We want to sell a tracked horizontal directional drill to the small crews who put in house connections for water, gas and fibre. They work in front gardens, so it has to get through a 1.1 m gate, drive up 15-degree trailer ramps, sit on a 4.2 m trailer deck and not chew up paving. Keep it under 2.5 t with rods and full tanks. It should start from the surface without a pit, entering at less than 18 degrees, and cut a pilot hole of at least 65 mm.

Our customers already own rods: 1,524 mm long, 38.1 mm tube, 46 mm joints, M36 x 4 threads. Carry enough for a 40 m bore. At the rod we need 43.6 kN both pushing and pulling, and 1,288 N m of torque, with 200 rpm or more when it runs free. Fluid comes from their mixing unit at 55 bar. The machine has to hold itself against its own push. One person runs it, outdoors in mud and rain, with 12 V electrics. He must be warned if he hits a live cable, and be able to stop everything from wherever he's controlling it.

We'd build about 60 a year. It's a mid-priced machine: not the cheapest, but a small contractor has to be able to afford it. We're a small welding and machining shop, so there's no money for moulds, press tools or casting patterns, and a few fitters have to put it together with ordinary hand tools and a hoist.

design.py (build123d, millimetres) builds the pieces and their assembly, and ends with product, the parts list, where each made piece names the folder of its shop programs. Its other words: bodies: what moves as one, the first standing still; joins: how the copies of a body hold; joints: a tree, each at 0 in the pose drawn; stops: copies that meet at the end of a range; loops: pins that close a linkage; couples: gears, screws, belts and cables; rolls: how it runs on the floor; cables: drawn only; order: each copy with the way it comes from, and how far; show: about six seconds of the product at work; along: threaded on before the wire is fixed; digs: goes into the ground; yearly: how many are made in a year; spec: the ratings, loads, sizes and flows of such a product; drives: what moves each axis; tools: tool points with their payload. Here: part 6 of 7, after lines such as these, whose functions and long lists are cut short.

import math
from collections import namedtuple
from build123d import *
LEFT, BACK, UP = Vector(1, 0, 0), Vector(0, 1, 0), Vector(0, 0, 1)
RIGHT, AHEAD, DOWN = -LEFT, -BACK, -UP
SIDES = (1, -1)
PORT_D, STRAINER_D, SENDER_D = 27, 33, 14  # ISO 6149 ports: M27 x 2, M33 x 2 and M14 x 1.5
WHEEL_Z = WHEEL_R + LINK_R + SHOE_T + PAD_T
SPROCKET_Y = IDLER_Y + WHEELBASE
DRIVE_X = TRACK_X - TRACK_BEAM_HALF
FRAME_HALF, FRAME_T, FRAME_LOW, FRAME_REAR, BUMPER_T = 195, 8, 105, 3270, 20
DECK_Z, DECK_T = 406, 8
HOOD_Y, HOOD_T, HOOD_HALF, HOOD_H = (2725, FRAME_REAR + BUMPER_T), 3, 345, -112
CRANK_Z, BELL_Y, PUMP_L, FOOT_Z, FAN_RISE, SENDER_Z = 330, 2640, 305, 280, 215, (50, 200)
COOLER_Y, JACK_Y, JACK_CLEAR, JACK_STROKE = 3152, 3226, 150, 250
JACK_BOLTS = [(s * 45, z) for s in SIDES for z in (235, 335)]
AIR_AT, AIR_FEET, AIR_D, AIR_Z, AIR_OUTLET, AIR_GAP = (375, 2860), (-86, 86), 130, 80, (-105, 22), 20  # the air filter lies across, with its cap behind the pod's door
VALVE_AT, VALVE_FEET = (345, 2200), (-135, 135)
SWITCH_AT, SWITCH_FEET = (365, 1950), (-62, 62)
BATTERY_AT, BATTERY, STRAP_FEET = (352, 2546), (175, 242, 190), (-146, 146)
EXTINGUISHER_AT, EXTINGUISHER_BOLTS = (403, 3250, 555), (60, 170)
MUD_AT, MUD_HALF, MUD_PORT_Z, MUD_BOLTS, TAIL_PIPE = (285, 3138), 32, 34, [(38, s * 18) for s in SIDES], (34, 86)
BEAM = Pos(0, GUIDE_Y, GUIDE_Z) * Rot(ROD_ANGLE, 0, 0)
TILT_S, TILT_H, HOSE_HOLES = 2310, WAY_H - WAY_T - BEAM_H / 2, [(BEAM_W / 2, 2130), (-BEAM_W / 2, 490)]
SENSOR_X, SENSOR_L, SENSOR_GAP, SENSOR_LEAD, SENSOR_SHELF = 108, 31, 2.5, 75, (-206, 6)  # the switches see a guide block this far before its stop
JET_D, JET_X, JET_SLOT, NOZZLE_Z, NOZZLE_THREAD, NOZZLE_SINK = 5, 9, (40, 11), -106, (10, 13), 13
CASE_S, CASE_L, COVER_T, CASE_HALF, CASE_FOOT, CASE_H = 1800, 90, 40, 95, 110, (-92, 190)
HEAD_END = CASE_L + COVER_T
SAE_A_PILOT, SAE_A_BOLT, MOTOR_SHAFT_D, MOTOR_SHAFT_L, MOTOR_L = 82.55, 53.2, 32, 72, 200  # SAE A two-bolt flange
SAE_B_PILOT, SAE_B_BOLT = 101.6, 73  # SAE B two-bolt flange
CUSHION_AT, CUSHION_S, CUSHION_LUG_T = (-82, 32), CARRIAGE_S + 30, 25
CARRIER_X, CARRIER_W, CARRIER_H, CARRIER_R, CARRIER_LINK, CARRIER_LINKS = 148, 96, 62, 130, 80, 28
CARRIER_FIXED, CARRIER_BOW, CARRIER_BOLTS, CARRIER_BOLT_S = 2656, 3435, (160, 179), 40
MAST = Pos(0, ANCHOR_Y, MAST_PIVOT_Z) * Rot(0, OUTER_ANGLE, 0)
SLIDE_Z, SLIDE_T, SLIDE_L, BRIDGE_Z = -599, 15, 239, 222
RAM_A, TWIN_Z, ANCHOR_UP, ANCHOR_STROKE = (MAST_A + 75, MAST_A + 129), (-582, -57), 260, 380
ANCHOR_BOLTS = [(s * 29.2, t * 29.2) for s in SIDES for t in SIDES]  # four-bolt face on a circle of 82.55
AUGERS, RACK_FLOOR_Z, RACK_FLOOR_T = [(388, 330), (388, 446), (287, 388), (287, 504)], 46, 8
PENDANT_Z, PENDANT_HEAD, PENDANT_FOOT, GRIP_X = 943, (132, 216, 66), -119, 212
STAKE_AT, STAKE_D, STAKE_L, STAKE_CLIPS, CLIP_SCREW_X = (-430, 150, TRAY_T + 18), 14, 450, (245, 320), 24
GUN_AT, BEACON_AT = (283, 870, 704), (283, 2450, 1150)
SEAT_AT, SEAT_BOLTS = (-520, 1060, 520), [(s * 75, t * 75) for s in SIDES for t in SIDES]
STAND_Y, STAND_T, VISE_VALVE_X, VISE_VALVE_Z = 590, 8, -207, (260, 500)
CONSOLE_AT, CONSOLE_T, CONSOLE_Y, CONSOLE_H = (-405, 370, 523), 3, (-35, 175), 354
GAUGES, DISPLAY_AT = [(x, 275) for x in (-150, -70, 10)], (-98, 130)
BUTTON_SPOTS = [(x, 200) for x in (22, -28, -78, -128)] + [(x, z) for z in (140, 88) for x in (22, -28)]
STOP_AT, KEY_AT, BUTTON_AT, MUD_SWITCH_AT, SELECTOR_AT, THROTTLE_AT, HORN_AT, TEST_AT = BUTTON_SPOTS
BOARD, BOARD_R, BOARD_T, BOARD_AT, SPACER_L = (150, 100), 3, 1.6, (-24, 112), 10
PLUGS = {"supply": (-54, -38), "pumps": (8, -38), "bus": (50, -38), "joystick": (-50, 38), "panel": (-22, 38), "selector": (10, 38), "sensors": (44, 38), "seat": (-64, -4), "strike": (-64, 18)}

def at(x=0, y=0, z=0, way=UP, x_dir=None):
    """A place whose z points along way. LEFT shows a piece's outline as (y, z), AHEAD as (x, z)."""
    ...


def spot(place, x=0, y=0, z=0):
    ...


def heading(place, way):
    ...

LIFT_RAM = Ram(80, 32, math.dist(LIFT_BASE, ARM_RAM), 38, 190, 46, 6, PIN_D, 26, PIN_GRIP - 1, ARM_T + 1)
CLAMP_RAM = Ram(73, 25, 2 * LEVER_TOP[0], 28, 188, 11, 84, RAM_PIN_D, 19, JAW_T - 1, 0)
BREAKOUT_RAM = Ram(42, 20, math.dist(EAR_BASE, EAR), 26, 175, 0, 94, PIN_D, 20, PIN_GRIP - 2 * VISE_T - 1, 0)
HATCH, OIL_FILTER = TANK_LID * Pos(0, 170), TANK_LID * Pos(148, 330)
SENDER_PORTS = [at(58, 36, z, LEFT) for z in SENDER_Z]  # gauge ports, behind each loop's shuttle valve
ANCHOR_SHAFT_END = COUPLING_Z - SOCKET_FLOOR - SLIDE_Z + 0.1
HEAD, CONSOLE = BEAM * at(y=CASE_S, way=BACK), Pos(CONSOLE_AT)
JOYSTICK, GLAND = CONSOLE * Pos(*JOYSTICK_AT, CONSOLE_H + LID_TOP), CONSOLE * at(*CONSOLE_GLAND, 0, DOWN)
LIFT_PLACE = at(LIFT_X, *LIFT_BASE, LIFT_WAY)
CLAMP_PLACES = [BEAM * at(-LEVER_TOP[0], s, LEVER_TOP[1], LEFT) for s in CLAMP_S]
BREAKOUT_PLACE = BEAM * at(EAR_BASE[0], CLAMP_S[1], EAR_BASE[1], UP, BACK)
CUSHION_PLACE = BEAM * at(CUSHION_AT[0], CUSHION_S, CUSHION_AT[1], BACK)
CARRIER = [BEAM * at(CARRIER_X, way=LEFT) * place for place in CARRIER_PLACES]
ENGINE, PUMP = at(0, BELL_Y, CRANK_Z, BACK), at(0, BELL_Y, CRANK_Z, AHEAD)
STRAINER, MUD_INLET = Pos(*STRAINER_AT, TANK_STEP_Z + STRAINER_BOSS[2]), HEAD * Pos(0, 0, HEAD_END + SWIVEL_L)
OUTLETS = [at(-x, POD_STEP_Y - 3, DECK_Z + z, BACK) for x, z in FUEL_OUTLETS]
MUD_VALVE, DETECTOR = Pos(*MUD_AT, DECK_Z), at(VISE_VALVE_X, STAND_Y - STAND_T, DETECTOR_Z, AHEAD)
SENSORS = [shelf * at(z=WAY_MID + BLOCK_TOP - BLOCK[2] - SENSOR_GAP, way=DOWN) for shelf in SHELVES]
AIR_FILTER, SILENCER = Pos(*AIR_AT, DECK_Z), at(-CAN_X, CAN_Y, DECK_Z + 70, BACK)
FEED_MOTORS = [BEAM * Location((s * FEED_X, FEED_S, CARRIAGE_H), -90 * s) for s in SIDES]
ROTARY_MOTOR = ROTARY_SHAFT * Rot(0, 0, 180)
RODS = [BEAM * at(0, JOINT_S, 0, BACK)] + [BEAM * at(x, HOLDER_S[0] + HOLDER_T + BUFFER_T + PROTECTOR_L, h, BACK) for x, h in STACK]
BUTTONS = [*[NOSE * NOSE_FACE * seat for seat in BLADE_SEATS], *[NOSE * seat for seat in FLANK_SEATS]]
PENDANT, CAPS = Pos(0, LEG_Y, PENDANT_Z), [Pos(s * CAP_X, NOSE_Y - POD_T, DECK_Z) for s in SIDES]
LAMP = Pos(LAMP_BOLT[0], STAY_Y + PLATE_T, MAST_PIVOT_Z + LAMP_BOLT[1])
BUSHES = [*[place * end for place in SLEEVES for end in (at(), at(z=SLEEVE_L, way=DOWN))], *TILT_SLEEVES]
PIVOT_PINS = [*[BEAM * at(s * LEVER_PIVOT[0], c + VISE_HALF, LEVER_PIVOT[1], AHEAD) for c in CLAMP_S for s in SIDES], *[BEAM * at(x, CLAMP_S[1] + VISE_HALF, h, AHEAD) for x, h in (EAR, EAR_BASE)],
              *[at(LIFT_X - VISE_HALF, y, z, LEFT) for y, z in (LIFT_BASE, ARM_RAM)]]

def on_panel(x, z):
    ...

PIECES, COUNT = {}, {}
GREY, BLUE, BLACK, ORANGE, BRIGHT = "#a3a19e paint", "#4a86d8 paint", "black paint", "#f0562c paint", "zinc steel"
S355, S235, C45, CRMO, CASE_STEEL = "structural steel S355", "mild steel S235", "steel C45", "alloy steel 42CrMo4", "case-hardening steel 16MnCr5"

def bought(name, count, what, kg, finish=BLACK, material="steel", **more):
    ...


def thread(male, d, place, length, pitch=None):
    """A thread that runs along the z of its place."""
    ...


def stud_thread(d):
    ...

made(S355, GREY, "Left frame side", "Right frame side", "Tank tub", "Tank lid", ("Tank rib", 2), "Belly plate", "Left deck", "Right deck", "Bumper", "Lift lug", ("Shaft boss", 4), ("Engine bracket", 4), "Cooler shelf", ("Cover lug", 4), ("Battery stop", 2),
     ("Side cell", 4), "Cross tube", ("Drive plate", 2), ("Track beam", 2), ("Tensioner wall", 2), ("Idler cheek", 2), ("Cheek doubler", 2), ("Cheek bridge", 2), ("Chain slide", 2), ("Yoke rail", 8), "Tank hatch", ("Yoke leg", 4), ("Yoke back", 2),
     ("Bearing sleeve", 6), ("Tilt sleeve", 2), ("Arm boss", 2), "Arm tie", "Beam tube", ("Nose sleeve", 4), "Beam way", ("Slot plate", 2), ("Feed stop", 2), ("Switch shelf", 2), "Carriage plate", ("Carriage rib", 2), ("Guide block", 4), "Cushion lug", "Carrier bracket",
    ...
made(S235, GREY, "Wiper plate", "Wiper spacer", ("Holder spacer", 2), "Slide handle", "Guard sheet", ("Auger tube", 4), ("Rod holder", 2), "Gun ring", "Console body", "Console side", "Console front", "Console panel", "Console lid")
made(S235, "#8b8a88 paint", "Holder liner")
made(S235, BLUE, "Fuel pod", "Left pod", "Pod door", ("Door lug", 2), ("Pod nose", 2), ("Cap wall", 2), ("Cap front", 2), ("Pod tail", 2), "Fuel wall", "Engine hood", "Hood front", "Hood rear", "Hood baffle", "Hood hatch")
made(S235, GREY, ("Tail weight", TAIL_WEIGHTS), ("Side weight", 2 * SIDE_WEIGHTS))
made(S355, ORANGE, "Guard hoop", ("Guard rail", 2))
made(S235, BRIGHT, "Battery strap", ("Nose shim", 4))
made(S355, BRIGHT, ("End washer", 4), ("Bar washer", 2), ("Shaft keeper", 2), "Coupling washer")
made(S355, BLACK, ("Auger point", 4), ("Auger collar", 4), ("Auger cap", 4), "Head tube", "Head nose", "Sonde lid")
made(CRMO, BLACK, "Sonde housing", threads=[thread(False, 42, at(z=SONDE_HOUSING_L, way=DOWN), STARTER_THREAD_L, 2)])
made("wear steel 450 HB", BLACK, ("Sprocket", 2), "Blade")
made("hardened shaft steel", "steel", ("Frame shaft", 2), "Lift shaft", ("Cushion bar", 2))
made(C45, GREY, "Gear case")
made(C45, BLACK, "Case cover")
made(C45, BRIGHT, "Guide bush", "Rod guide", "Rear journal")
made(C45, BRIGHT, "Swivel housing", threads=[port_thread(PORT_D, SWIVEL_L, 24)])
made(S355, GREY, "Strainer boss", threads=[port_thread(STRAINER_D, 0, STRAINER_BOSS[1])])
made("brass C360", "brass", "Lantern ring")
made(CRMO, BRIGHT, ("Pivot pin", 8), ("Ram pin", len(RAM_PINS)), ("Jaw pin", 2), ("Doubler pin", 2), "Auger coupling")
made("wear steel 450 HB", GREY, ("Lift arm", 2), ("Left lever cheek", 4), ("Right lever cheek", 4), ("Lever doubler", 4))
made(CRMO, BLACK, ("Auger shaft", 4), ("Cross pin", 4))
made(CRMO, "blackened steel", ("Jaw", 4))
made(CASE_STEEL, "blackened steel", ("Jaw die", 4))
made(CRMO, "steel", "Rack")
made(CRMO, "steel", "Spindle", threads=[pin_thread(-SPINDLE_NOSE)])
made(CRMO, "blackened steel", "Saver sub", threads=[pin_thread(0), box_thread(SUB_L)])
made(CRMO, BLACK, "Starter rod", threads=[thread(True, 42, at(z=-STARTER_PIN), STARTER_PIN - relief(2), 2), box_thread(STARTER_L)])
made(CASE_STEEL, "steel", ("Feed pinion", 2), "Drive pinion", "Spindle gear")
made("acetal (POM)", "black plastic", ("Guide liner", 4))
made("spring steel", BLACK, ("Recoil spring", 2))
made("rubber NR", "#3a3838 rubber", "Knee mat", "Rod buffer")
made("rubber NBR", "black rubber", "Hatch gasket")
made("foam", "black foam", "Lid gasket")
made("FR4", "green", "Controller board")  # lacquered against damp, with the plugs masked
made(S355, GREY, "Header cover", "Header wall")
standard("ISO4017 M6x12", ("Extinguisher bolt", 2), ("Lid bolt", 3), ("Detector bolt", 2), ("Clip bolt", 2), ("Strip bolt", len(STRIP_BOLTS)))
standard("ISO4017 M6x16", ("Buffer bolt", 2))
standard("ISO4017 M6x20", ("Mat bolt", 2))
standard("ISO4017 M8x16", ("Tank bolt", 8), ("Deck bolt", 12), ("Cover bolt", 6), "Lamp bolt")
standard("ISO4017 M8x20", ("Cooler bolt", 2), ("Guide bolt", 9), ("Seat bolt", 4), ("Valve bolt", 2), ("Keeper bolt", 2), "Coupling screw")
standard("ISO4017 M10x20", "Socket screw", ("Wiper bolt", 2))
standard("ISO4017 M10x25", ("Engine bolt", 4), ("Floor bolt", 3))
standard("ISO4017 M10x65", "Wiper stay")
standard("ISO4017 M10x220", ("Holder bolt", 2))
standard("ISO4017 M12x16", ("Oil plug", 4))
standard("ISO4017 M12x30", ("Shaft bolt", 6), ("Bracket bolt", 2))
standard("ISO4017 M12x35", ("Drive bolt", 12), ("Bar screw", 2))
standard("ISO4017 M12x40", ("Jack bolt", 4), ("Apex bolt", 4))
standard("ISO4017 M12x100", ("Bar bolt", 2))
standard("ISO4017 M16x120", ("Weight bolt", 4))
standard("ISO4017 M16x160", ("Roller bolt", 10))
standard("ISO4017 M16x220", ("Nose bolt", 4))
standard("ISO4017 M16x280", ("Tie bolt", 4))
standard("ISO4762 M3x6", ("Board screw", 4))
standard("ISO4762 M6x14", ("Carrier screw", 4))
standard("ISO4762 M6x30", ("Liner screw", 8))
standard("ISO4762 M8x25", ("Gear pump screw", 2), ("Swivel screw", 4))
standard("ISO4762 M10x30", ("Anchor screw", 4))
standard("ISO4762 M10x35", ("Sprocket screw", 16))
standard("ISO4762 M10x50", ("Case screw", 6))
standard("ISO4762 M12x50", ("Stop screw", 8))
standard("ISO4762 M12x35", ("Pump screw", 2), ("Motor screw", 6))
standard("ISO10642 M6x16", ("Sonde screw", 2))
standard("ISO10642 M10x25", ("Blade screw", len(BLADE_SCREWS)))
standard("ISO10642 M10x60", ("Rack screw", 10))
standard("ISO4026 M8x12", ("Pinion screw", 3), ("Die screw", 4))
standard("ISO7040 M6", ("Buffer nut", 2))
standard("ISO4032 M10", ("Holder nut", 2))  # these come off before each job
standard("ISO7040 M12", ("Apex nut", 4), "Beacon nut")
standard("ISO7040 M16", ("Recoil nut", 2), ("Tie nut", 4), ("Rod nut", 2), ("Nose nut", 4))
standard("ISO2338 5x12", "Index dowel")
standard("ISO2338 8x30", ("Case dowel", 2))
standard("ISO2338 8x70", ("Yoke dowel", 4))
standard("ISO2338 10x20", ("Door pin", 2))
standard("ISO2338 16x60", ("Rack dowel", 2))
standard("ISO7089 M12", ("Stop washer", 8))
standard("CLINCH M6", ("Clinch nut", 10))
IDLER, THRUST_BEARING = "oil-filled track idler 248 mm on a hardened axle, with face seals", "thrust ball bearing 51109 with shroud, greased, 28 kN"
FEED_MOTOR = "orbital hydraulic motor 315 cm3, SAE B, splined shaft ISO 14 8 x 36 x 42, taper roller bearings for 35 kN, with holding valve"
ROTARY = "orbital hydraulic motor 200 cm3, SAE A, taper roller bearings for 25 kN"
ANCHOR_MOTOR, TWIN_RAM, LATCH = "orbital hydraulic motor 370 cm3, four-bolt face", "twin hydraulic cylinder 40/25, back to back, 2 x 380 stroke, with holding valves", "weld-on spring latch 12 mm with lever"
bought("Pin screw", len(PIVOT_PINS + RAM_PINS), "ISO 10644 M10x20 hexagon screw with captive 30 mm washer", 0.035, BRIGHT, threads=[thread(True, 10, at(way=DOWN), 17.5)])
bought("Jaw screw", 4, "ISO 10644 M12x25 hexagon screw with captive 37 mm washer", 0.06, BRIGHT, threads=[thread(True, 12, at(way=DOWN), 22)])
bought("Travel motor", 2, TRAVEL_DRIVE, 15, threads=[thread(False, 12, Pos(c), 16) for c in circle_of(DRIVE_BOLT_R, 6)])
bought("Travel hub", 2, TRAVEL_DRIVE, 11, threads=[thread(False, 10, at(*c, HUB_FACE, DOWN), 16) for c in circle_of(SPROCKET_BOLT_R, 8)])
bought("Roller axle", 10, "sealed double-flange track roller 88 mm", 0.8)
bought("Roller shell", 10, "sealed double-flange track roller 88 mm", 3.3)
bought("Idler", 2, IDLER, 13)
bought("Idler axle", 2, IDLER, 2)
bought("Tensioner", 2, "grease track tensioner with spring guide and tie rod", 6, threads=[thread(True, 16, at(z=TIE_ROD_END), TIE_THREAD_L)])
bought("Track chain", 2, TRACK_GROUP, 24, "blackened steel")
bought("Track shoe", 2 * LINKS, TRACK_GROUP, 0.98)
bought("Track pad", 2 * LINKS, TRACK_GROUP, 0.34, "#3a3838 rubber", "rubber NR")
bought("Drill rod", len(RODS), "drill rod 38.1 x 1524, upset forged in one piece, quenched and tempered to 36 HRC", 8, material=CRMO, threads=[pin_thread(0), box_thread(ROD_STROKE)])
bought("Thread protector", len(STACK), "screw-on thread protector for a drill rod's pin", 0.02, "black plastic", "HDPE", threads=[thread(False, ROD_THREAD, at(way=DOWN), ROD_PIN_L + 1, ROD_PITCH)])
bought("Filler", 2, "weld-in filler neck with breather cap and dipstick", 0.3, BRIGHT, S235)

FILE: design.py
STRAINER_UNIT, FITTING = "screw-in suction strainer, ISO 6149 stud M33 x 2 with O-ring 29.6 x 2.9", "hose fitting DN16, ISO 6149 stud M27 x 2 with O-ring 23.6 x 2.9"
bought("Suction strainer", 1, STRAINER_UNIT, 0.4, BRIGHT, threads=[stud_thread(STRAINER_D)])
bought("Strainer ring", 1, STRAINER_UNIT, 0.001, "black rubber", "rubber NBR")
bought("Mud valve", 1, "solenoid shut-off valve for drilling fluid DN20, 100 bar, 12 V 0.8 A, with pressure transducer", 2.2, "stainless steel", "stainless steel 316",
       threads=[thread(False, PORT_D, at(0, MUD_HALF, MUD_PORT_Z, AHEAD), 18, 2)])
bought("Mud coupling", 1, "screw-in hose coupling DN20, M27 x 2 with O-ring, 100 bar", 0.6, BRIGHT, threads=[thread(True, PORT_D, at(way=DOWN), 16, 2)])
bought("Hose fitting", 1, FITTING, 0.17, BRIGHT, threads=[stud_thread(PORT_D)])
bought("Fitting ring", 1, FITTING, 0.001, "black rubber", "rubber NBR")
bought("Pressure transducer", 2, "pressure transducer 400 bar, M14 x 1.5, 12 V, 4 to 20 mA", 0.08, "stainless steel", "stainless steel 304", threads=[thread(True, SENDER_D, at(way=DOWN), 12, 1.5)])
bought("Pod pull", 3, "bond-on finger pull 62 x 28, with a spigot and a seat for a turn screw", 0.06, "brass", "zinc")
bought("Pull screw", 3, "wing-head turn screw M6 x 12", 0.012, "brass", "brass", threads=[thread(True, 6, at(way=DOWN), 10)])
bought("Window grommet", 1, "rubber grommet strip for 8 mm plate, 1 m", 0.06, "black rubber", "rubber EPDM")
bought("Socket nut", 1, "hexagon weld nut M10", 0.011, GREY, S235, threads=[thread(False, 10, at(), 8)])
bought("Lashing ring", 2, "weld-on folding lashing ring, lashing capacity 20 kN", 0.5, GREY, S355)
bought("Fuel outlet", 2, "weld-in hose nipple 10 mm", 0.015, BRIGHT, S235)
bought("Return filter", 1, "tank-top return filter 60 L/min with blockage switch", 1.4, "aluminium", "aluminium")
bought("Engine mount", 4, "rubber engine mount 55 x 40, M10", 0.25, "black rubber", "steel", threads=[thread(True, 10, at(way=DOWN), 12), thread(False, 10, at(z=40, way=DOWN), 18)])
bought("Engine", 1, "turbo diesel engine 28 kW at 3000 rpm, SAE 5 housing with coupling, CAN speed actuator, 12 V starter and 40 A alternator", 150, "dark grey paint", "cast iron",
       threads=[thread(False, 12, Pos(s * SAE_B_BOLT, 0), 24) for s in SIDES])
bought("Tandem pump", 1, "tandem hydrostatic piston pump 2 x 35 cm3 with charge pump, 276 bar, SAE B, 12 V proportional control", 46, material="cast iron",
       threads=[thread(False, 8, at(s * 45, 0, PUMP_L, DOWN), 18) for s in SIDES] + [thread(False, SENDER_D, place * at(way=DOWN), 14, 1.5) for place in SENDER_PORTS])
bought("Gear pump", 1, "gear pump 14 cm3, 250 bar", 3.4, "aluminium", "aluminium")
bought("Cooler", 1, "combined radiator and oil cooler with fan shroud, 30 kW", 15, material="aluminium", threads=[thread(False, 8, Pos(s * 110, 0), 16) for s in SIDES])
bought("Air filter", 1, "dry air cleaner 130 x 190 with foot and clip-on end cap", 1.3, "black plastic", "PP")
bought("Silencer", 1, "heat-shielded exhaust silencer 110 x 280 with foot and tail pipe", 4.2, "stainless steel", "stainless steel 304")
bought("Main valve", 1, "hydraulic valve bank, 5 solenoid sections with CAN drivers, inputs and a spare output, 250 bar, 12 V", 16)
bought("Vise valve", 1, "hydraulic valve bank, 5 solenoid sections with CAN drivers, inputs, a spare output and two pressure switches, 250 bar, 12 V", 8, threads=[thread(False, 8, at(0, 0, z, BACK), 16) for z in VISE_VALVE_Z])
bought("Main switch", 1, "battery main switch with fuse box and start relay, 12 V 250 A", 0.7, "black plastic", "PA6-GF30")
bought("Battery", 1, "lead-acid starter battery 12 V 60 Ah, L2", 15, "black plastic", "PP")
JACK = "hydraulic stabiliser cylinder 63/45, 250 stroke, with foot and holding valve"
bought("Jack barrel", 1, JACK, 10, threads=[thread(False, 12, at(x, FRAME_REAR - JACK_Y, z, AHEAD), 22) for x, z in JACK_BOLTS])
bought("Jack foot", 1, JACK, 5)
bought("Extinguisher", 1, "powder fire extinguisher 1 kg with bracket", 2, "red paint", threads=[thread(False, 6, at(HOOD_HALF - EXTINGUISHER_AT[0], 0, z, LEFT), 11) for z in EXTINGUISHER_BOLTS])
bought("Extinguisher valve", 1, "powder fire extinguisher 1 kg with bracket", 0.2, "black plastic", "PA6")
for name, count, what, kg in (("Lift", 1, "hydraulic cylinder 70/32, 52 stroke, with clevises and holding valve", (5.5, 3.2)), ("Clamp", 2, "hydraulic cylinder 63/25, 95 stroke, with holding valve", (3.2, 1.3)),
                              ("Breakout", 1, "hydraulic cylinder 32/20, 94 stroke", (1.4, 0.8))):
    bought(f"{name} barrel", count, what, kg[0])
    bought(f"{name} rod", count, what, kg[1], "chrome")
bought("Cushion barrel", 1, "hydraulic cylinder 32/16, 66 stroke, threaded nose", 0.9, threads=[thread(True, 24, at(), CUSHION_LUG_T, 2)])
bought("Cushion rod", 1, "hydraulic cylinder 32/16, 66 stroke, threaded nose", 0.3, "chrome", threads=[thread(True, 12, at(z=CASE_S + HEAD_END - CUSHION_S, way=DOWN), 16)])
bought("Twin barrel", 1, TWIN_RAM, 9)
bought("Upper rod", 1, TWIN_RAM, 1.9, "chrome", threads=[thread(True, 16, at(z=BRIDGE_Z), 37)])
bought("Lower rod", 1, TWIN_RAM, 2, "chrome", threads=[thread(True, 16, at(z=SLIDE_Z, way=DOWN), 37)])
bought("Feed motor", 2, FEED_MOTOR, 14)
bought("Feed motor shaft", 2, FEED_MOTOR, 1.5, "steel")
bought("Rotary motor", 1, ROTARY, 10)
bought("Rotary motor shaft", 1, ROTARY, 1, "steel")
bought("Anchor motor", 1, ANCHOR_MOTOR, 8.5, threads=[thread(False, 10, Pos(b), 18) for b in ANCHOR_BOLTS])
bought("Anchor shaft", 1, ANCHOR_MOTOR, 0.5, "steel", threads=[thread(False, 8, at(z=ANCHOR_SHAFT_END), 20)])
bought("Thrust ring", 1, THRUST_BEARING, 0.1, "steel")
bought("Thrust race", 1, THRUST_BEARING, 0.06, "steel")
bought("Grease nipple", 2, "grease nipple DIN 71412 A M6", 0.003, BRIGHT, threads=[thread(True, 6, at(way=DOWN), 4)])
bought("Proximity switch", 2, "inductive proximity switch M12, 4 mm range, 12 V", 0.03, "nickel", "brass", threads=[thread(True, 12, at(), SENSOR_L - 3, 1)])
for name, count, part in (("Carrier link", CARRIER_LINKS, "link, 80 pitch, R130"), ("Fixed end", 1, "fixed end bracket"), ("Moving end", 1, "moving end bracket")):
    bought(name, count, f"energy chain 80 x 52 inside, {part}", 0.11, "#b9b7b0 plastic", "PA6-GF30")
bought("Pivot bush", len(BUSHES), "sintered bronze bush ISO 2795 40 x 46 x 40, oil-soaked", 0.11, "bronze", "phosphor bronze")
for name, count in (("Link dowel", 4), ("Jaw dowel", 2)):
    bought(name, count, "hardened and ground oversize dowel pin 16.05 x 45, form of ISO 8734", 0.07, "steel")
bought("Bearing shim", 1, "shim washer DIN 988 70 x 90 x 1", 0.02, "steel")
bought("Holder washer", 2, "large washer DIN 440 R 11", 0.02, BRIGHT)
bought("Plug ring", 4, "copper washer DIN 7603 A 12 x 18", 0.002, "copper", "copper")
bought("Slot filling", 2, "epoxy casting resin", 0.011, "black plastic", "resin")
bought("Beam grommet", 2, "rubber grommet for a 50 hole in 8 mm plate", 0.01, "black rubber", "rubber EPDM")
bought("Link shim", 8, "shim washer DIN 988 16 x 22 x 2", 0.003, "steel")
bought("Spindle key", 1, "parallel key DIN 6885 A 16 x 10 x 36", 0.04, "steel")
bought("Bearing cone", 2, "taper roller bearing 32210", 0.42, "steel")
bought("Bearing cup", 2, "taper roller bearing 32210", 0.2, "steel")
bought("Front seal", 1, "shaft seal 50 x 68 x 8", 0.02, "black rubber", "rubber NBR")
bought("Rear seal", 1, "shaft seal 30 x 47 x 7", 0.012, "black rubber", "rubber NBR")
bought("Swivel seal", 1, "rotary U-cup seal 30 x 45 x 10, 100 bar", 0.012, "black rubber", "rubber NBR")
bought("Transmitter", 1, "cordless locating transmitter 19 x 152 with its own cell, index notch and cushions", 0.11, "yellow plastic", "PC")
bought("Carbide button", len(BUTTONS), "carbide-tipped steel button 8 x 14", 0.006, "blackened steel")
bought("Jet nozzle", 1, "carbide-lined jet nozzle 5 mm, M10, with hexagon socket and sealing coat", 0.012, "stainless steel", "stainless steel 316", threads=[thread(True, NOZZLE_THREAD[0], at(way=DOWN), 10)])
bought("Latch body", 2, LATCH, 0.08, BRIGHT, S235)
bought("Latch pin", 2, LATCH, 0.15, BRIGHT)
PENDANT_UNIT = "pistol-grip pendant control with holding magnet, two toggles, an enabling button and an emergency stop button, 12 V 15 A"
bought("Pendant", 1, PENDANT_UNIT, 0.45, "#f0c880 plastic", "PP")
bought("Pendant panel", 1, PENDANT_UNIT, 0.05, "dark grey paint", "aluminium")
bought("Strike detector", 1, "electric strike detector, 12 V: trips at 30 V between frame and earth stake, with a latching alarm output and a test input", 0.3, "black plastic", "PA6")
bought("Earth stake", 1, "earth stake 14 x 450 with insulated grip and a coiled lead of 5 m", 0.6, BRIGHT)
bought("Stake clip", 2, "tool clip for 14 mm", 0.008, "black plastic", "PA6")
bought("Auger flight", 4, "helicoid flighting 100 x 35 bore x 100 pitch x 5, right hand", 1.6, BLACK, S355)
bought("Grease gun head", 1, "grease gun 400 g", 0.6, GREY, "aluminium")
bought("Grease gun barrel", 1, "grease gun 400 g", 0.9)
bought("Beacon pole", 1, "LED beacon 12 V 6 W on a pole", 0.25, "dark grey paint", threads=[thread(True, 12, at(way=DOWN), 25), thread(True, 42, at(z=188), 8, 2)])
bought("Beacon lens", 1, "LED beacon 12 V 6 W on a pole", 0.08, "#ff8c00 plastic", "PC", threads=[thread(False, 42, at(z=188), 8, 2)])
bought("Work lamp", 1, "LED work lamp 12 V 6 W with foot", 0.45, material="aluminium")
bought("Seat", 1, "compact operator's seat with presence switch", 5, "black plastic", "PP", threads=[thread(False, 8, Pos(b), 16) for b in SEAT_BOLTS])
NECK = {d: [thread(True, d, at(way=DOWN), 12, 1.5)] for d in (22, 40, 63)}
bought("Gauge", 3, "electric panel pressure gauge 63 mm, 12 V", 0.2, "stainless steel", "stainless steel 304", threads=NECK[63])
bought("Stop button", 1, "emergency stop button 22 mm, two break contacts, 12 V 15 A", 0.08, "red plastic", "PA6", threads=NECK[22])
bought("Key switch", 1, "key starter switch 22 mm, 12 V 15 A", 0.09, "chrome", "zinc", threads=NECK[22])
bought("Vise button", 1, "push button 22 mm, 12 V", 0.04, "green plastic", "PA6", threads=NECK[22])
bought("Strike alarm", 1, "panel buzzer 22 mm, 12 V 20 mA", 0.03, "black plastic", "PA6", threads=NECK[22])
bought("Test button", 1, "push button 22 mm, 12 V", 0.04, "black plastic", "PA6", threads=NECK[22])
bought("Mode selector", 1, "rotary selector switch 22 mm, four detents, two poles, 12 V 2 A", 0.06, "black plastic", "PA6", threads=NECK[22])
bought("Mud switch", 1, "rotary switch 22 mm, off and on, 12 V", 0.04, "black plastic", "PA6", threads=NECK[22])
bought("Throttle knob", 1, "panel potentiometer 22 mm with knob, 5 kohm", 0.04, "black plastic", "PA6", threads=NECK[22])
bought("Display", 1, "round CAN display 63 mm, 12 V 0.1 A", 0.15, "black plastic", "PA6", threads=NECK[63])
bought("Joystick", 1, "two-axis Hall joystick 5 V, 0.5 to 4.5 V out, with thumb rocker", 0.3, "black plastic", "PA6", threads=NECK[40])
bought("Cable gland", 1, "cable gland M40 x 1.5 with a seal for six cables", 0.05, "black plastic", "PA6", threads=NECK[40])
for name, count, d in (("Gauge nut", len(GAUGES) + 1, 63), ("Button nut", len(BUTTON_SPOTS), 22), ("Joystick nut", 1, 40), ("Gland nut", 1, 40)):
    bought(name, count, f"ring nut M{d} x 1.5", d / 1400, "nickel", "brass", threads=[thread(False, d, at(z=-CONSOLE_T, way=DOWN), 6, 1.5)])
bought("Board spacer", 4, "hexagon spacer M3 x 10, male and female", 0.002, "brass", "brass", threads=[thread(True, 3, at(way=DOWN), CONSOLE_T), thread(False, 3, at(z=SPACER_L, way=DOWN), 7)])


def some(piece, *numbers):
    return [f"{piece}-{k}" for k in numbers]


def run(piece, first, last):
    return some(piece, *range(first, last + 1))


def every(*pieces):
    return [copy for piece in pieces for copy in run(piece, 1, COUNT[piece])]

# ---- Hoses and cables
# 12 V rail: battery (60 Ah) and alternator (40 A) -> main switch and fuse box. From there, unswitched: the starter (200 A, by the start relay),
#   and by a 15 A fuse the supply cable to the key switch and on to the controller's plug J1, where it parts into two feeds.
# Key feed (3 A fuse), ahead of the stop buttons: the 5 V rail, strike detector (J10), alarm (J5, 20 mA), beacon (J2, 0.5 A), three gauges (J6, 30 mA
#   each) and display (J6, 0.1 A). They stay alive when a stop button is pressed.
# Stop feed (10 A fuse), out of J1, through both stop buttons in series and back; the pendant's is reached by the stop loop and two through terminals on the vise valve.
#   Either button takes the current from every coil: the pumps go to neutral, the valves and the mud valve shut, the spring brakes close and the
#   engine's stop solenoid drops. J2 feeds main valve (1.5 A) with mud valve (0.8 A), and the engine's stop solenoid and speed actuator (1.2 A); J3 feeds
#   the vise valve (1.5 A) with the work lamp (0.5 A).
# Pump coils (1.2 A each, one of each pair at a time), on J2: the stop feed reaches them through three switches in series. Relay K1 is wired through
#   the seat switch (J8) and the selector's Drill contact (J9), without the processor. Q9 and Q10, one for each pump, are on only while the joystick
#   is out of neutral. Q1 to Q4 meter the current, over a shunt for each pump. The processor reads back the relay's contact, both pumps' rails and both
#   shunts: a test current shows a chafed wire or a shorted transistor before it switches on. A broken joystick wire reads 0 V, which is out of range.
# Modes, set by the selector and shown on the display with engine speed and faults:
#   Drill: the joystick works feed and spindle, its rocker the cushion; the vise button steps through clamps and breakout. The seat must be taken.
#   Set-up: the joystick works lift and stabiliser.
#   Anchor: the pendant's toggles work anchor motor and twin cylinder, while its enabling button is held.
#   Travel: they work the left and right track, while that button is held, the seat is empty and the rear proximity switch sees the carriage.
#   The throttle knob (J9) sets the engine's speed, and the mud switch (J5) opens the mud valve.
# CAN bus, on J2, J3 and J6: both valve banks have their own coil drivers and inputs. The main valve reads filter switch, rear proximity switch and the
#   three pressure transducers (rotation, thrust and drilling fluid, 20 mA each); the vise valve reads pendant and front proximity switch.
# Strike alarm: the detector measures the frame against the earth stake, which is driven in 2 m or more from the machine. Its output sounds the alarm
#   directly, and the test button (J5) tests and resets it, with the drives stopped or not.
# 5 V rail: the controller's regulator (0.1 A) feeds processor, CAN driver, joystick (J4) and throttle knob.
# Oil: rotation pump -> rotary motor; thrust pump -> feed motors; gear pump (42 L/min, 250 bar) -> main valve (tracks and their brakes, stabiliser,
#   cushion, lift) -> vise valve (clamps, breakout, anchor motor, twin cylinder) -> cooler -> filter -> tank. Each hydrostatic pump gives 97 L/min:
#   240 rpm at the spindle (1288 N m at 230 bar), 0.65 m/s at the carriage. At 265 bar the pinions give 55 kN, of which the guides leave 43.6 kN or
#   more. The sections' port reliefs, in bar: stabiliser 200, lift 190, clamps 190, cushion 150, breakout and anchor motor 120, twin cylinder 120
#   down at most, set lower by weighing, and 55 up. The motors' case drains are left out

CABLES = []
VALVE, SWITCH, VISE_VALVE, PCB = Pos(*VALVE_AT, DECK_Z), Pos(*SWITCH_AT, DECK_Z), Pos(VISE_VALVE_X, STAND_Y), CONSOLE * Pos(*BOARD_AT, CONSOLE_T + SPACER_L + BOARD_T)
COOLER, ACCU, JACK_AT = Pos(0, COOLER_Y, CRANK_Z), Pos(*BATTERY_AT, DECK_Z + BATTERY[2]), Pos(0, JACK_Y)


def port(body, place, x, y, z, way):
    """Where a line leaves a unit, or passes a hole."""
    return [(body, spot(place, x, y, z), heading(place, way))]


def over(body, *points):
    return [(body, Vector(point), None) for point in points]


def lane(x, h):
    """A line's place in the energy chain."""
    links = [station for k, link in enumerate(CARRIER[:-1], 1) for station in port(f"carrier {k}", link, CARRIER_LINK / 2, h, x, LEFT)]
    return port("chassis", CARRIER[0], -CARRIER_BOLT_S, h, x, LEFT) + links + port("carriage", CARRIER[-1], CARRIER_BOLT_S, h, x, LEFT)


def in_beam(s, h):
    """A line's way through the beam, from its left side at the rear to its right side at the front."""
    (left, rear), (right, front), h = *HOSE_HOLES, TILT_H + h
    return [*port("beam", BEAM, left, rear + s, h, RIGHT), *port("beam", BEAM, -s, rear - 80, h, AHEAD), *port("beam", BEAM, -s, front + 80, h, AHEAD), *port("beam", BEAM, right, front - s, h, RIGHT)]


def in_gland(x, y):
    return port("console", GLAND, x, y, 34, DOWN) + port("console", GLAND, x, y, -16, DOWN)


def cable(d, *runs, finish="black rubber"):
    *stations, (body, end, way) = [station for part in runs for station in part]
    stations.append((body, end, -way))
    along = lambda k: ((stations[k + 1][1] - stations[k][1]).normalized() + (stations[k][1] - stations[k - 1][1]).normalized()).normalized()
    CABLES.append({"d": d, "finish": finish, "through": [[body, point, along(k) if way is None else way] for k, (body, point, way) in enumerate(stations)]})


# Rotation pump to rotary motor
cable(22, port("chassis", PUMP, 72, 30, 121, LEFT), over("chassis", (142, 2538, 391), (168, 2610, 515), (161, 2639, 647)), lane(-27, -10), over("carriage", (134, 2264, 950)),
      port("rotary head", ROTARY_MOTOR, -38, 32, 176, RIGHT))
cable(22, port("chassis", PUMP, 72, -30, 121, LEFT), over("chassis", (154, 2544, 345), (151, 2617, 486), (158, 2658, 585), (171, 2666, 668), (160, 2680, 769)), lane(0, -10),
      over("carriage", (162, 2231, 996)), port("rotary head", ROTARY_MOTOR, -38, 32, 148, RIGHT))
# Thrust pump to both feed motors, in parallel
cable(20, port("chassis", PUMP, 72, 30, 270, LEFT), over("chassis", (181, 2455, 438), (156, 2565, 574), (143, 2654, 769)), lane(-27, 13), over("carriage", (88, 2329, 994), (-22, 2311, 1003)),
      port("carriage", FEED_MOTORS[1], -18, 0, MOTOR_L + 6, UP))
cable(20, port("chassis", PUMP, 72, -30, 270, LEFT), over("chassis", (179, 2542, 511), (149, 2655, 800)), lane(-3, 13), over("carriage", (102, 2338, 973), (-29, 2346, 1002)),
      port("carriage", FEED_MOTORS[1], 18, 0, MOTOR_L + 6, UP))
cable(16, port("carriage", FEED_MOTORS[0], -38, 32, 148, RIGHT), over("carriage", (4, 2467, 907)), port("carriage", FEED_MOTORS[1], 38, 32, 148, LEFT))
cable(16, port("carriage", FEED_MOTORS[0], -38, 32, 176, RIGHT), over("carriage", (3, 2459, 936)), port("carriage", FEED_MOTORS[1], 38, 32, 176, LEFT))
# Drilling fluid to the swivel
cable(22, port("chassis", MUD_VALVE, 0, -12, 72, UP), over("chassis", (262, 3076, 563), (205, 2930, 557), (182, 2722, 518), (185, 2648, 730)), lane(27, -10), over("carriage", (151, 2324, 958), (18, 2210, 793)),
      port("rotary head", MUD_INLET, 0, 0, 32, UP))
# Air, exhaust, coolant and fuel
cable(40, port("chassis", AIR_FILTER, AIR_OUTLET[0], 0, AIR_Z + AIR_D / 2 + AIR_OUTLET[1], UP), over("chassis", (177, 2879, 742), (2, 2793, 777), (-87, 2748, 712), (-128, 2773, 592)), port("chassis", ENGINE, -132, -215, 230, DOWN))
cable(32, port("chassis", ENGINE, -132, -215, 330, UP), over("chassis", (-198, 3091, 588), (-287, 3074, 683), (-322, 2943, 698)), port("chassis", SILENCER, 0, -78, -70, AHEAD), finish="stainless steel")
cable(26, port("chassis", COOLER, -150, -27, 448, AHEAD), over("chassis", (-181, 2959, 691)), port("chassis", ENGINE, -90, -322, 270, RIGHT))
cable(26, port("chassis", COOLER, -150, -27, 22, AHEAD), over("chassis", (-175, 2988, 330)), port("chassis", ENGINE, -105, 10, 300, RIGHT))
cable(10, port("chassis", OUTLETS[0], 0, 0, 20, UP), port("chassis", ENGINE, -130, -100, 200, DOWN))
cable(10, port("chassis", OUTLETS[1], 0, 0, 20, UP), over("chassis", (-205, 2780, 520)), port("chassis", ENGINE, -140, -75, 200, DOWN))
# Oil from the tank to the gear pump, the main valve, the cooler and the filter
cable(25, port("chassis", STRAINER, 0, 0, 24, UP), over("chassis", (103, 2293, 333)), port("chassis", PUMP, 44, 28, PUMP_L + 45, LEFT))
cable(16, port("chassis", PUMP, -55, 48, PUMP_L + 45, BACK), over("chassis", (-37, 2290, 420), (10, 2292, 438), (100, 2314, 412), (176, 2373, 423), (276, 2385, 436)), port("chassis", VALVE, -20, 120, 28, BACK))
cable(18, port("chassis", VALVE, 20, 120, 28, BACK), over("chassis", (342, 2374, 438), (229, 2443, 439), (180, 2695, 411), (165, 2990, 323)), port("chassis", COOLER, 160, -27, 22, AHEAD))
cable(18, port("chassis", COOLER, 160, -27, 448, AHEAD), over("chassis", (140, 2869, 598), (131, 2577, 487), (145, 2277, 483)), port("chassis", OIL_FILTER, 0, 46, 30, BACK))
# Main valve to vise valve, and back
cable(16, port("chassis", VALVE, -20, 120, 68, BACK), over("chassis", (205, 2402, 486), (120, 2305, 562)), in_beam(-9, 9), over("beam", (-172, 661, 172)),
      port("beam", VISE_VALVE, 14, 28, VISE_VALVE_Z[0] - 20, DOWN))
cable(16, port("chassis", VALVE, 20, 120, 68, BACK), over("chassis", (315, 2390, 492), (193, 2343, 485)), in_beam(-9, -9), over("beam", (-186, 665, 161)),
      port("beam", VISE_VALVE, -14, 28, VISE_VALVE_Z[0] - 20, DOWN))
# Travel motors
cable(16, port("chassis", VALVE, -20, 92, 93, UP),
      over("chassis", (274, 2304, 558), (200, 2343, 472), (181, 2393, 444), (149, 2450, 431), (128, 2493, 376), (128, 2549, 335), (150, 2602, 289), (165, 2649, 238), (164, 2705, 198), (148, 2775, 186), (146, 2862, 186)),
      port("chassis", Pos(DRIVE_X, SPROCKET_Y, WHEEL_Z), -62, -25, 0, RIGHT))
cable(16, port("chassis", VALVE, 20, 92, 93, UP), over("chassis", (271, 2400, 581), (196, 2652, 462), (120, 2875, 302), (134, 2923, 222)),
      port("chassis", Pos(DRIVE_X, SPROCKET_Y, WHEEL_Z), -62, 25, 0, RIGHT))
cable(16, port("chassis", VALVE, -20, 46, 93, UP),
      over("chassis", (286, 2275, 556), (218, 2348, 473), (204, 2376, 460), (154, 2442, 462), (86, 2481, 465), (28, 2524, 474), (-24, 2573, 490), (-75, 2623, 506), (-127, 2677, 504), (-155, 2730, 467), (-156, 2774, 408), (-149, 2803, 344), (-140, 2833, 284), (-144, 2876, 213)),
      port("chassis", Pos(-DRIVE_X, SPROCKET_Y, WHEEL_Z), 62, -25, 0, LEFT))
cable(16, port("chassis", VALVE, 20, 46, 93, UP), over("chassis", (320, 2290, 569), (223, 2384, 451), (67, 2547, 475), (-124, 2696, 484), (-124, 2847, 303), (-133, 2915, 218)),
      port("chassis", Pos(-DRIVE_X, SPROCKET_Y, WHEEL_Z), 62, 25, 0, LEFT))
# Stabiliser
cable(12, port("chassis", VALVE, -20, 0, 93, UP),
      over("chassis", (296, 2228, 552), (279, 2315, 513), (282, 2360, 504), (248, 2432, 501), (228, 2498, 484), (229, 2572, 478), (230, 2647, 479), (215, 2720, 479), (192, 2785, 480), (176, 2858, 480), (176, 2932, 476), (187, 3002, 468), (202, 3068, 460), (205, 3137, 451), (177, 3193, 443), (117, 3222, 435)),
      port("chassis", JACK_AT, 50, 0, 430, LEFT))
cable(12, port("chassis", VALVE, 20, 0, 93, UP), over("chassis", (338, 2228, 552), (289, 2376, 530), (208, 2514, 499), (182, 2797, 468), (210, 3122, 490), (180, 3186, 490)),
      port("chassis", JACK_AT, 50, 0, 490, LEFT))
# Cushion cylinder
cable(10, port("chassis", VALVE, -20, -46, 93, UP), over("chassis", (295, 2214, 565), (244, 2350, 502), (147, 2548, 534), (212, 2664, 767)), lane(17, 13),
      over("carriage", (142, 2354, 965), (93, 2306, 939), (45, 2280, 931), (-29, 2266, 930), (-136, 2245, 912)), port("carriage", CUSHION_PLACE, -30, 0, 38, RIGHT))
cable(10, port("chassis", VALVE, 20, -46, 93, UP), over("chassis", (316, 2247, 552), (326, 2324, 523), (255, 2395, 511), (165, 2501, 492), (199, 2629, 630), (195, 2679, 807)), lane(31, 13),
      over("carriage", (141, 2354, 953), (-25, 2281, 929), (-158, 2261, 908)), port("carriage", CUSHION_PLACE, -30, 0, 116, RIGHT))
# Lift cylinder
cable(12, port("chassis", VALVE, -20, -92, 93, UP), over("chassis", (300, 2151, 558), (277, 2255, 513), (191, 2278, 472), (161, 2115, 508), (168, 1933, 429)),
      port("lift barrel", LIFT_PLACE, 0, 54, LIFT_RAM.heel + 14, DOWN))
cable(12, port("chassis", VALVE, 20, -92, 93, UP), over("chassis", (352, 2146, 552), (289, 2214, 516), (205, 2281, 463), (100, 2131, 469), (114, 1879, 414)),
      port("lift barrel", LIFT_PLACE, 0, 54, LIFT_RAM.nose - 34, DOWN))
# Clamps
cable(12, port("front barrel", CLAMP_PLACES[0], 0, 50, CLAMP_RAM.heel + 14, DOWN), over("beam", (-130, 214, 442), (-241, 348, 390), (-298, 549, 309)),
      port("beam", VISE_VALVE, -30, 14, 288, RIGHT))
cable(12, port("front barrel", CLAMP_PLACES[0], 0, 50, CLAMP_RAM.nose - 34, DOWN), over("beam", (-40, 205, 480), (-118, 250, 490)), over("beam", (-257, 427, 406)),
      port("beam", VISE_VALVE, -30, 42, 288, RIGHT))
cable(12, port("rear barrel", CLAMP_PLACES[1], 0, 50, CLAMP_RAM.heel + 14, DOWN), over("beam", (-160, 305, 505)), over("beam", (-274, 442, 448)), port("beam", VISE_VALVE, -30, 14, 334, RIGHT))
cable(12, port("rear barrel", CLAMP_PLACES[1], 0, 50, CLAMP_RAM.nose - 34, DOWN), over("beam", (-50, 290, 515), (-135, 315, 530)), over("beam", (-266, 458, 455)),
      port("beam", VISE_VALVE, -30, 42, 334, RIGHT))

# Breakout cylinder
cable(10, port("breakout barrel", BREAKOUT_PLACE, 10, 35, BREAKOUT_RAM.heel + 24, LEFT), over("beam", (-274, 450, 153), (-268, 459, 269)), port("beam", VISE_VALVE, -30, 14, 380, RIGHT))
cable(10, port("breakout barrel", BREAKOUT_PLACE, 10, 35, BREAKOUT_RAM.nose - 24, LEFT), over("beam", (-320, 546, 323)), port("beam", VISE_VALVE, -30, 42, 380, RIGHT))
# Anchor motor: the second hose runs into the first one's sleeve
SLEEVED = [*over("anchor slide", (-410, 60, 938)), *over("mast", (-484, 70, 850), (-450, 85, 738), (-350, 115, 685)), *over("beam", (-250, 190, 660), (-242, 305, 585), (-307, 440, 539))]
cable(26, port("anchor slide", MAST, -50, -14, SLIDE_Z + 216, RIGHT), over("anchor slide", (-300, 55, 960)), SLEEVED, over("beam", (-323, 563, 462)), port("beam", VISE_VALVE, -30, 14, 426, RIGHT))
cable(18, port("anchor slide", MAST, -50, 18, SLIDE_Z + 190, RIGHT), over("anchor slide", (-310, 76, 939)), SLEEVED, over("beam", (-322, 585, 455)), port("beam", VISE_VALVE, -30, 42, 426, RIGHT))
# Twin cylinder: two hoses in each sleeve
cable(26, port("twin barrel", MAST, RAM_A[0], -52, TWIN_Z[0] + 40, UP), over("twin barrel", (52, -18, 860), (-10, -14, 965)), over("mast", (-120, 10, 1045), (-205, 85, 1085), (-175, 170, 1020)),
      over("beam", (-175, 265, 890)), over("beam", (-199, 346, 801), (-223, 407, 705), (-271, 433, 625), (-328, 548, 518)), port("beam", VISE_VALVE, -30, 14, 472, RIGHT))
cable(26, port("twin barrel", MAST, RAM_A[1], -44, TWIN_Z[0] + 40, UP), over("twin barrel", (82, -30, 840), (18, -42, 950)), over("mast", (-115, -20, 1035), (-225, 70, 1075), (-205, 175, 1005)),
      over("beam", (-208, 270, 880)), over("beam", (-294, 456, 695), (-321, 600, 516)), port("beam", VISE_VALVE, -30, 42, 472, RIGHT))
# Battery, main switch, starter and alternator
cable(12, port("chassis", ACCU, 55, -90, 18, UP), over("chassis", (399, 2206, 620)), port("chassis", SWITCH, 28, 48, 40, BACK), finish="red rubber")
cable(12, port("chassis", SWITCH, 0, 48, 40, BACK), over("chassis", (273, 2110, 462), (246, 2413, 458), (148, 2713, 486), (139, 2798, 502)), port("chassis", ENGINE, 140, -120, 200, AHEAD),
      finish="red rubber")
cable(12, port("chassis", ACCU, 55, 90, 18, UP), over("chassis", (345, 2662, 675), (275, 2684, 601), (231, 2709, 540), (176, 2754, 531)), port("chassis", ENGINE, 105, -190, 130, LEFT))
cable(7, port("chassis", ENGINE, 140, -240, 290, DOWN), port("chassis", ENGINE, 140, -120, 240, AHEAD), finish="red rubber")
# Supply of the controller, through the key switch
cable(8, port("chassis", SWITCH, -45, 36, 22, RIGHT), over("chassis", (226, 2226, 422), (198, 2302, 470), (150, 2318, 527)), in_beam(10, 8), over("beam", (-211, 661, 244), (-366, 549, 314)),
      in_gland(5, 3), port("console", on_panel(*KEY_AT), -5, 0, -45, DOWN))
cable(6, port("console", on_panel(*KEY_AT), 5, 0, -45, DOWN), over("console", (-453, 447, 714), (-485, 448, 608)), port("console", PCB * Pos(-6, 0), *PLUGS["supply"], 0, UP))
# Stop feed: from the controller to the stop button, and back
cable(6, port("console", PCB, *PLUGS["supply"], 0, UP), over("console", (-466, 446, 614), (-423, 456, 682)), port("console", on_panel(*STOP_AT), -5, 0, -45, DOWN))
cable(6, port("console", on_panel(*STOP_AT), 5, 0, -45, DOWN), over("console", (-411, 436, 680), (-455, 438, 601)), port("console", PCB * Pos(6, 0), *PLUGS["supply"], 0, UP))
# Controller to the fuse box, and on to pumps, main valve, engine, filter, beacon and rear proximity switch
cable(10, port("chassis", SWITCH, -45, 36, 46, RIGHT), over("chassis", (227, 2269, 434), (187, 2317, 474), (137, 2321, 505)), in_beam(10, -8), over("beam", (-185, 626, 185), (-371, 543, 336)),
      in_gland(-5, 2), over("console", (-465, 412, 578)), port("console", PCB, *PLUGS["pumps"], 0, UP))
cable(7, port("chassis", SWITCH, -45, 12, 22, RIGHT), over("chassis", (232, 2197, 434), (226, 2289, 418), (138, 2440, 451)), port("chassis", PUMP, 75, 96, 61, LEFT))
cable(7, port("chassis", SWITCH, -45, 12, 46, RIGHT), over("chassis", (232, 2263, 458), (181, 2371, 438)), port("chassis", PUMP, 75, 96, 210, LEFT))
cable(8, port("chassis", SWITCH, -28, 48, 40, BACK), over("chassis", (342, 2041, 460)), port("chassis", VALVE, 0, -120, 50, AHEAD))
cable(8, port("chassis", SWITCH, -45, -12, 22, RIGHT), over("chassis", (263, 2257, 485), (224, 2315, 458), (167, 2366, 455), (1, 2544, 502), (-116, 2685, 512)),
      port("chassis", ENGINE, -125, -55, 200, DOWN))
cable(5, port("chassis", SWITCH, -45, -12, 46, RIGHT), over("chassis", (235, 2164, 444), (209, 2286, 433), (110, 2219, 542), (88, 2100, 540)), port("chassis", OIL_FILTER, 0, -36, 30, AHEAD))
cable(5, port("chassis", SWITCH, -45, -36, 46, RIGHT), over("chassis", (252, 2166, 472), (205, 2302, 462), (174, 2350, 525), (215, 2395, 590), (252, 2450, 640), (250, 2535, 675), (250, 2592, 760)),
      over("beam", (250, 2620, 830)), over("beam", (267, 2557, 974)), port("beam", Pos(BEACON_AT), 0, 0, -25, DOWN))
cable(5, port("chassis", SWITCH, -45, -36, 22, RIGHT), over("chassis", (231, 2163, 469), (211, 2302, 461), (112, 2418, 478), (-78, 2578, 560)), port("beam", SENSORS[1], 0, 0, SENSOR_L, UP))
# Pressure transducers and mud valve to the main valve
cable(5, port("chassis", PUMP * SENDER_PORTS[0], 0, 0, 42, UP), over("chassis", (124, 2571, 385), (88, 2520, 413), (111, 2405, 458), (207, 2319, 432), (236, 2312, 459)), port("chassis", VALVE, -42, 23, 70, RIGHT))
cable(5, port("chassis", PUMP * SENDER_PORTS[1], 0, 0, 42, UP), over("chassis", (125, 2430, 385), (129, 2368, 444), (237, 2302, 473)), port("chassis", VALVE, -42, 69, 70, RIGHT))
cable(7, port("chassis", MUD_VALVE, -60, 0, MUD_PORT_Z, RIGHT), over("chassis", (174, 3071, 445), (196, 2848, 460), (216, 2655, 468), (221, 2497, 473), (223, 2374, 469)), port("chassis", VALVE, -42, 115, 70, RIGHT))
# Controller to the vise valve, and on to pendant, work lamp and front proximity switch
cable(7, port("beam", VISE_VALVE, -16, 16, VISE_VALVE_Z[1] + 20, UP), over("beam", (-257, 585, 563), (-306, 539, 521), (-384, 519, 478), (-429, 490, 451), (-463, 432, 441)), in_gland(1, -6),
      over("console", (-428, 418, 588)), port("console", PCB, *PLUGS["bus"], 0, UP))
cable(7, port("beam", PENDANT, GRIP_X + 1, 0, PENDANT_FOOT, DOWN), over("beam", (222, 224, 700), (236, 260, 560), (235, 292, 331), (192, 386, 98), (104, 554, 44), (-58, 642, 55), (-139, 699, 111), (-170, 687, 219)),
      port("beam", VISE_VALVE, 22, 55, VISE_VALVE_Z[0] - 6, BACK))
cable(5, port("beam", LAMP, 23, 30, 54, DOWN), over("beam", (24, 261, 1197), (-101, 239, 1158), (-143, 185, 1116), (-144, 175, 1031), (-143, 270, 889), (-171, 404, 713), (-199, 540, 733), (-207, 612, 710)),
      port("beam", VISE_VALVE, 0, 44, VISE_VALVE_Z[1] + 20, UP))
cable(5, port("beam", SENSORS[0], 0, 0, SENSOR_L, UP), over("beam", (69, 753, 105), (-67, 745, 103), (-119, 720, 169)), port("beam", VISE_VALVE, 30, 28, VISE_VALVE_Z[0] - 6, LEFT))
# Seat switch to the controller, down the post and under the footboard
cable(5, port("beam", Pos(SEAT_AT), 95, -110, 0, DOWN), over("beam", (-420, 985, 470), (-415, 1020, 390), (-412, 1016, 240), (-408, 960, 160), (-404, 802, 133), (-412, 673, 193), (-467, 479, 382)), in_gland(9, -6),
      over("console", (-455, 409, 592)), port("console", PCB, *PLUGS["seat"], 0, UP))
# Joystick, switches, throttle, alarm, display and gauges
cable(5, port("console", JOYSTICK, 0, 0, -55, DOWN), over("console", (-449, 482, 671)), port("console", PCB, *PLUGS["joystick"], 0, UP))
cable(4, port("console", on_panel(*BUTTON_AT), 0, 0, -45, DOWN), over("console", (-482, 461, 670), (-461, 496, 591)), port("console", PCB * Pos(-6, 0), *PLUGS["panel"], 0, UP))
cable(4, port("console", on_panel(*HORN_AT), 0, 0, -40, DOWN), over("console", (-446, 487, 606)), port("console", PCB * Pos(6, 0), *PLUGS["panel"], 0, UP))
cable(4, port("console", on_panel(*MUD_SWITCH_AT), 0, 0, -45, DOWN), over("console", (-504, 477, 669)), port("console", PCB * Pos(-2, 0), *PLUGS["panel"], 0, UP))
cable(4, port("console", on_panel(*TEST_AT), 0, 0, -45, DOWN), over("console", (-445, 478, 590)), port("console", PCB * Pos(2, 0), *PLUGS["panel"], 0, UP))
cable(5, port("console", on_panel(*SELECTOR_AT), 0, 0, -45, DOWN), over("console", (-400, 472, 630)), port("console", PCB * Pos(4, 0), *PLUGS["selector"], 0, UP))
cable(4, port("console", on_panel(*THROTTLE_AT), 0, 0, -40, DOWN), over("console", (-428, 480, 630)), port("console", PCB * Pos(-4, 0), *PLUGS["selector"], 0, UP))
cable(4, port("console", on_panel(*DISPLAY_AT), 0, 0, -40, DOWN), over("console", (-460, 470, 630), (-405, 490, 580)), port("console", PCB * Pos(-7, 0), *PLUGS["sensors"], 0, UP))
cable(4, port("console", on_panel(*GAUGES[0]), 0, 0, -32, DOWN), over("console", (-492, 467, 742), (-409, 481, 620)), port("console", PCB * Pos(-2, 0), *PLUGS["sensors"], 0, UP))
cable(4, port("console", on_panel(*GAUGES[1]), 0, 0, -32, DOWN), over("console", (-448, 467, 751), (-401, 479, 630)), port("console", PCB * Pos(2, 0), *PLUGS["sensors"], 0, UP))
cable(4, port("console", on_panel(*GAUGES[2]), 0, 0, -32, DOWN), over("console", (-391, 454, 749), (-384, 474, 662), (-380, 503, 602)), port("console", PCB * Pos(7, 0), *PLUGS["sensors"], 0, UP))
# Charge oil to the tandem pump, and its case drain
cable(16, port("chassis", STRAINER, 0, 14, 14, BACK), over("chassis", (129, 2390, 260), (108, 2440, 278)), port("chassis", PUMP, 58, -40, 180, LEFT))
cable(12, port("chassis", PUMP, 0, 75, 250, BACK), over("chassis", (5, 2375, 459), (16, 2329, 484), (32, 2244, 463)), port("chassis", OIL_FILTER, -36, 0, 30, RIGHT))
# Battery minus to the frame and the fuse box
cable(10, port("chassis", ACCU, 46, 90, 10, RIGHT), over("chassis", (366, 2353, 595), (383, 2096, 510), (379, 2041, 467)), port("chassis", SWITCH, 0, 62, 10, UP))
cable(6, port("beam", at(*STAKE_AT, BACK), 0, 0, 0, DOWN), over("beam", (-430, 118, 62), (-430, 225, 185), (-408, 240, 232), (-378, 268, 180), (-345, 305, 125), (-300, 372, 140), (-259, 465, 213)),
      port("beam", DETECTOR, -22, -46, 20, AHEAD))
cable(6, port("beam", DETECTOR, -30, -30, 20, RIGHT), over("beam", (-330, 539, 341), (-461, 440, 406)), in_gland(-7.5, -7.5), over("console", (-494, 450, 592)), port("console", PCB, *PLUGS["strike"], 0, UP))
# Stop loop, between the console's stop button and the pendant's
cable(7, port("beam", VISE_VALVE, -16, 40, VISE_VALVE_Z[1] + 20, UP), over("beam", (-247, 606, 553), (-328, 498, 478), (-407, 420, 441), (-453, 382, 455)), in_gland(0, 10), over("console", (-474, 398, 596)),
      port("console", on_panel(*STOP_AT), 0, 8, -45, DOWN))


def of(side, *pieces):
    """The copies of one side: the first half are the left ones."""
    half = lambda piece: COUNT[piece] // 2
    return [copy for piece in pieces for copy in run(piece, 1 + half(piece) * (side < 0), half(piece) * (1 + (side < 0)))]


def pin_screws(*ram_pins):
    return some("Pin screw", *[len(PIVOT_PINS) + k for k in ram_pins])


def cheeks(lever):
    """The rear and the front cheek of a lever; the odd levers are the left ones."""
    return run("Left lever cheek", lever, lever + 1) if lever % 2 else run("Right lever cheek", lever - 1, lever)


# ---- Bodies

SIDE_NAME, CLAMP_NAME = {1: "left", -1: "right"}, {1: "front", -1: "rear"}
DRILL_HEAD = every("Starter rod", "Sonde housing", "Slot filling", "Transmitter", "Sonde lid", "Index dowel", "Sonde screw", "Head tube", "Head nose", "Jet nozzle", "Blade", "Blade screw", "Carbide button")
STORED_RODS, AUGER_NUMBERS = range(2, len(RODS) + 1), range(1, len(AUGERS) + 1)
LEVERS = [(c, s) for c in SIDES for s in SIDES]

BODIES = {
    "chassis": [],
    "stabiliser": ["Jack foot-1"],
    "lift barrel": ["Lift barrel-1"],
    "lift rod": ["Lift rod-1"],
    "lift arm": [*every("Lift arm", "Arm boss", "Arm tie", "Lift shaft"), *run("Bearing sleeve", 1, 2), *run("Pivot bush", 1, 4), *run("End washer", 1, 2), *run("Shaft bolt", 1, 2), "Pivot pin-8", "Pin screw-8"],
    "beam": [*every("Beam tube", "Nose sleeve", "Beam grommet", "Beam way", "Slot plate", "Tilt sleeve", "Rack", "Rack screw", "Rack dowel", "Feed stop", "Stop washer", "Stop screw", "Switch shelf", "Proximity switch", "Vise plate", "Vise bulkhead", "Rod guide",
                    "Guide bush", "Guide plate", "Wiper plate", "Wiper spacer", "Wiper stay", "Wiper bolt", "Thread protector",
                    "Rear journal", "Guide bolt", "Breakout lug", "Tray", "Outer sleeve", "Inner sleeve", "Tray rib", "Tray upstand", "Nose gusset", "Nose shim", "Nose bolt", "Nose nut", "Leg", "Apex plate", "Apex gusset", "Apex bolt",
                    "Apex nut", "Sector plate", "Sector strip", "Strip bolt", "Head stay", "Work lamp", "Lamp bolt", "Pendant", "Pendant panel", "Floor post", "Auger floor", "Floor bolt", "Auger tube", "Auger shaft", "Auger point", "Auger flight", "Auger collar", "Auger cap",
                    "Cross pin", "Rod holder", "Holder floor", "Holder liner", "Holder washer", "Holder bolt", "Holder nut", "Holder spacer", "Rod buffer", "Buffer bolt", "Buffer nut", "Holder post", "Holder arm", "Lashing eye", "Bracket lug", "Holder bracket", "Bracket bolt",
                    "Gun ring", "Grease gun head", "Grease gun barrel", "Beacon shelf", "Beacon pole", "Beacon lens", "Beacon nut", "Guard hoop", "Guard rail", "Guard foot", "Guard sheet", "Seat arm", "Footboard", "Seat socket", "Socket nut", "Socket screw", "Seat post", "Seat plate",
                    "Seat", "Seat bolt", "Valve stand", "Vise valve", "Valve bolt", "Strike detector", "Detector bolt", "Earth stake", "Stake clip", "Clip bolt", "Console post"),
             "Stop peg-2", "Latch body-2", *run("Bearing sleeve", 5, 6), *run("Pivot bush", 9, 14), *some("Pivot pin", 1, 2, 6), *some("Pin screw", 1, 2, 6), *some("Drill rod", *STORED_RODS)],
    "carriage": [*every("Carriage plate", "Carriage rib", "Guide block", "Guide liner", "Liner screw", "Cushion lug", "Carrier bracket", "Cushion barrel", "Feed motor", "Moving end"), *run("Motor screw", 1, 4),
                 *run("Bearing sleeve", 3, 4), *run("Pivot bush", 5, 8), *run("Carrier screw", 3, 4)],
    "rotary head": [*every("Gear case", "Case cover", "Case dowel", "Case screw", "Cushion bar", "Bar bolt", "Cushion rod", "Bearing cup", "Bearing shim", "Front seal", "Rear seal", "Lantern ring", "Swivel seal", "Swivel housing",
                           "Swivel screw", "Hose fitting", "Fitting ring", "Rotary motor", "Bar washer", "Bar screw"), *run("Plug ring", 1, 2), *run("Oil plug", 1, 2), *run("Motor screw", 5, 6)],
    "drill string": [*every("Spindle", "Spindle key", "Spindle gear", "Bearing cone", "Saver sub"), "Drill rod-1", *DRILL_HEAD],
    "drive pinion": ["Rotary motor shaft-1", "Drive pinion-1", "Pinion screw-3"],
    "cradle": [*every("Cradle plate", "Cradle tie"), *run("Pivot pin", 3, 5), *run("Pin screw", 3, 5)],
    "breakout barrel": ["Breakout barrel-1"],
    "breakout rod": ["Breakout rod-1"],
    "mast": [*every("Mast tube", "Mast cap", "Front cheek", "Rear cheek", "Latch boss", "Ram bridge", "Mast pivot", "Upper rod"), "Rod nut-1", "Stop peg-1", "Latch body-1", "End washer-3", "Shaft bolt-3"],
    "mast latch": ["Latch pin-1"],
    "twin barrel": ["Twin barrel-1"],
    "anchor slide": [*every("Slide sleeve", "Slide plate", "Slide gusset", "Slide handle", "Grease nipple", "Anchor motor", "Anchor screw", "Thrust race", "Lower rod"), "Rod nut-2"],
    "auger coupling": every("Anchor shaft", "Thrust ring", "Auger coupling", "Coupling washer", "Coupling screw"),
    "console": [*every("Detent plate", "Console pivot", "Console body", "Console side", "Console front", "Console panel", "Console lid", "Lid gasket", "Lid bolt", "Knee mat", "Mat bolt", "Gauge", "Stop button", "Key switch",
                       "Vise button", "Strike alarm", "Test button", "Mode selector", "Mud switch", "Throttle knob", "Display", "Joystick", "Cable gland",
                       "Gauge nut", "Button nut", "Joystick nut", "Gland nut", "Board spacer", "Controller board", "Board screw"), "End washer-4", "Shaft bolt-4",
                *run("Clinch nut", 6, 10)],
    "console latch": ["Latch pin-2"],
}
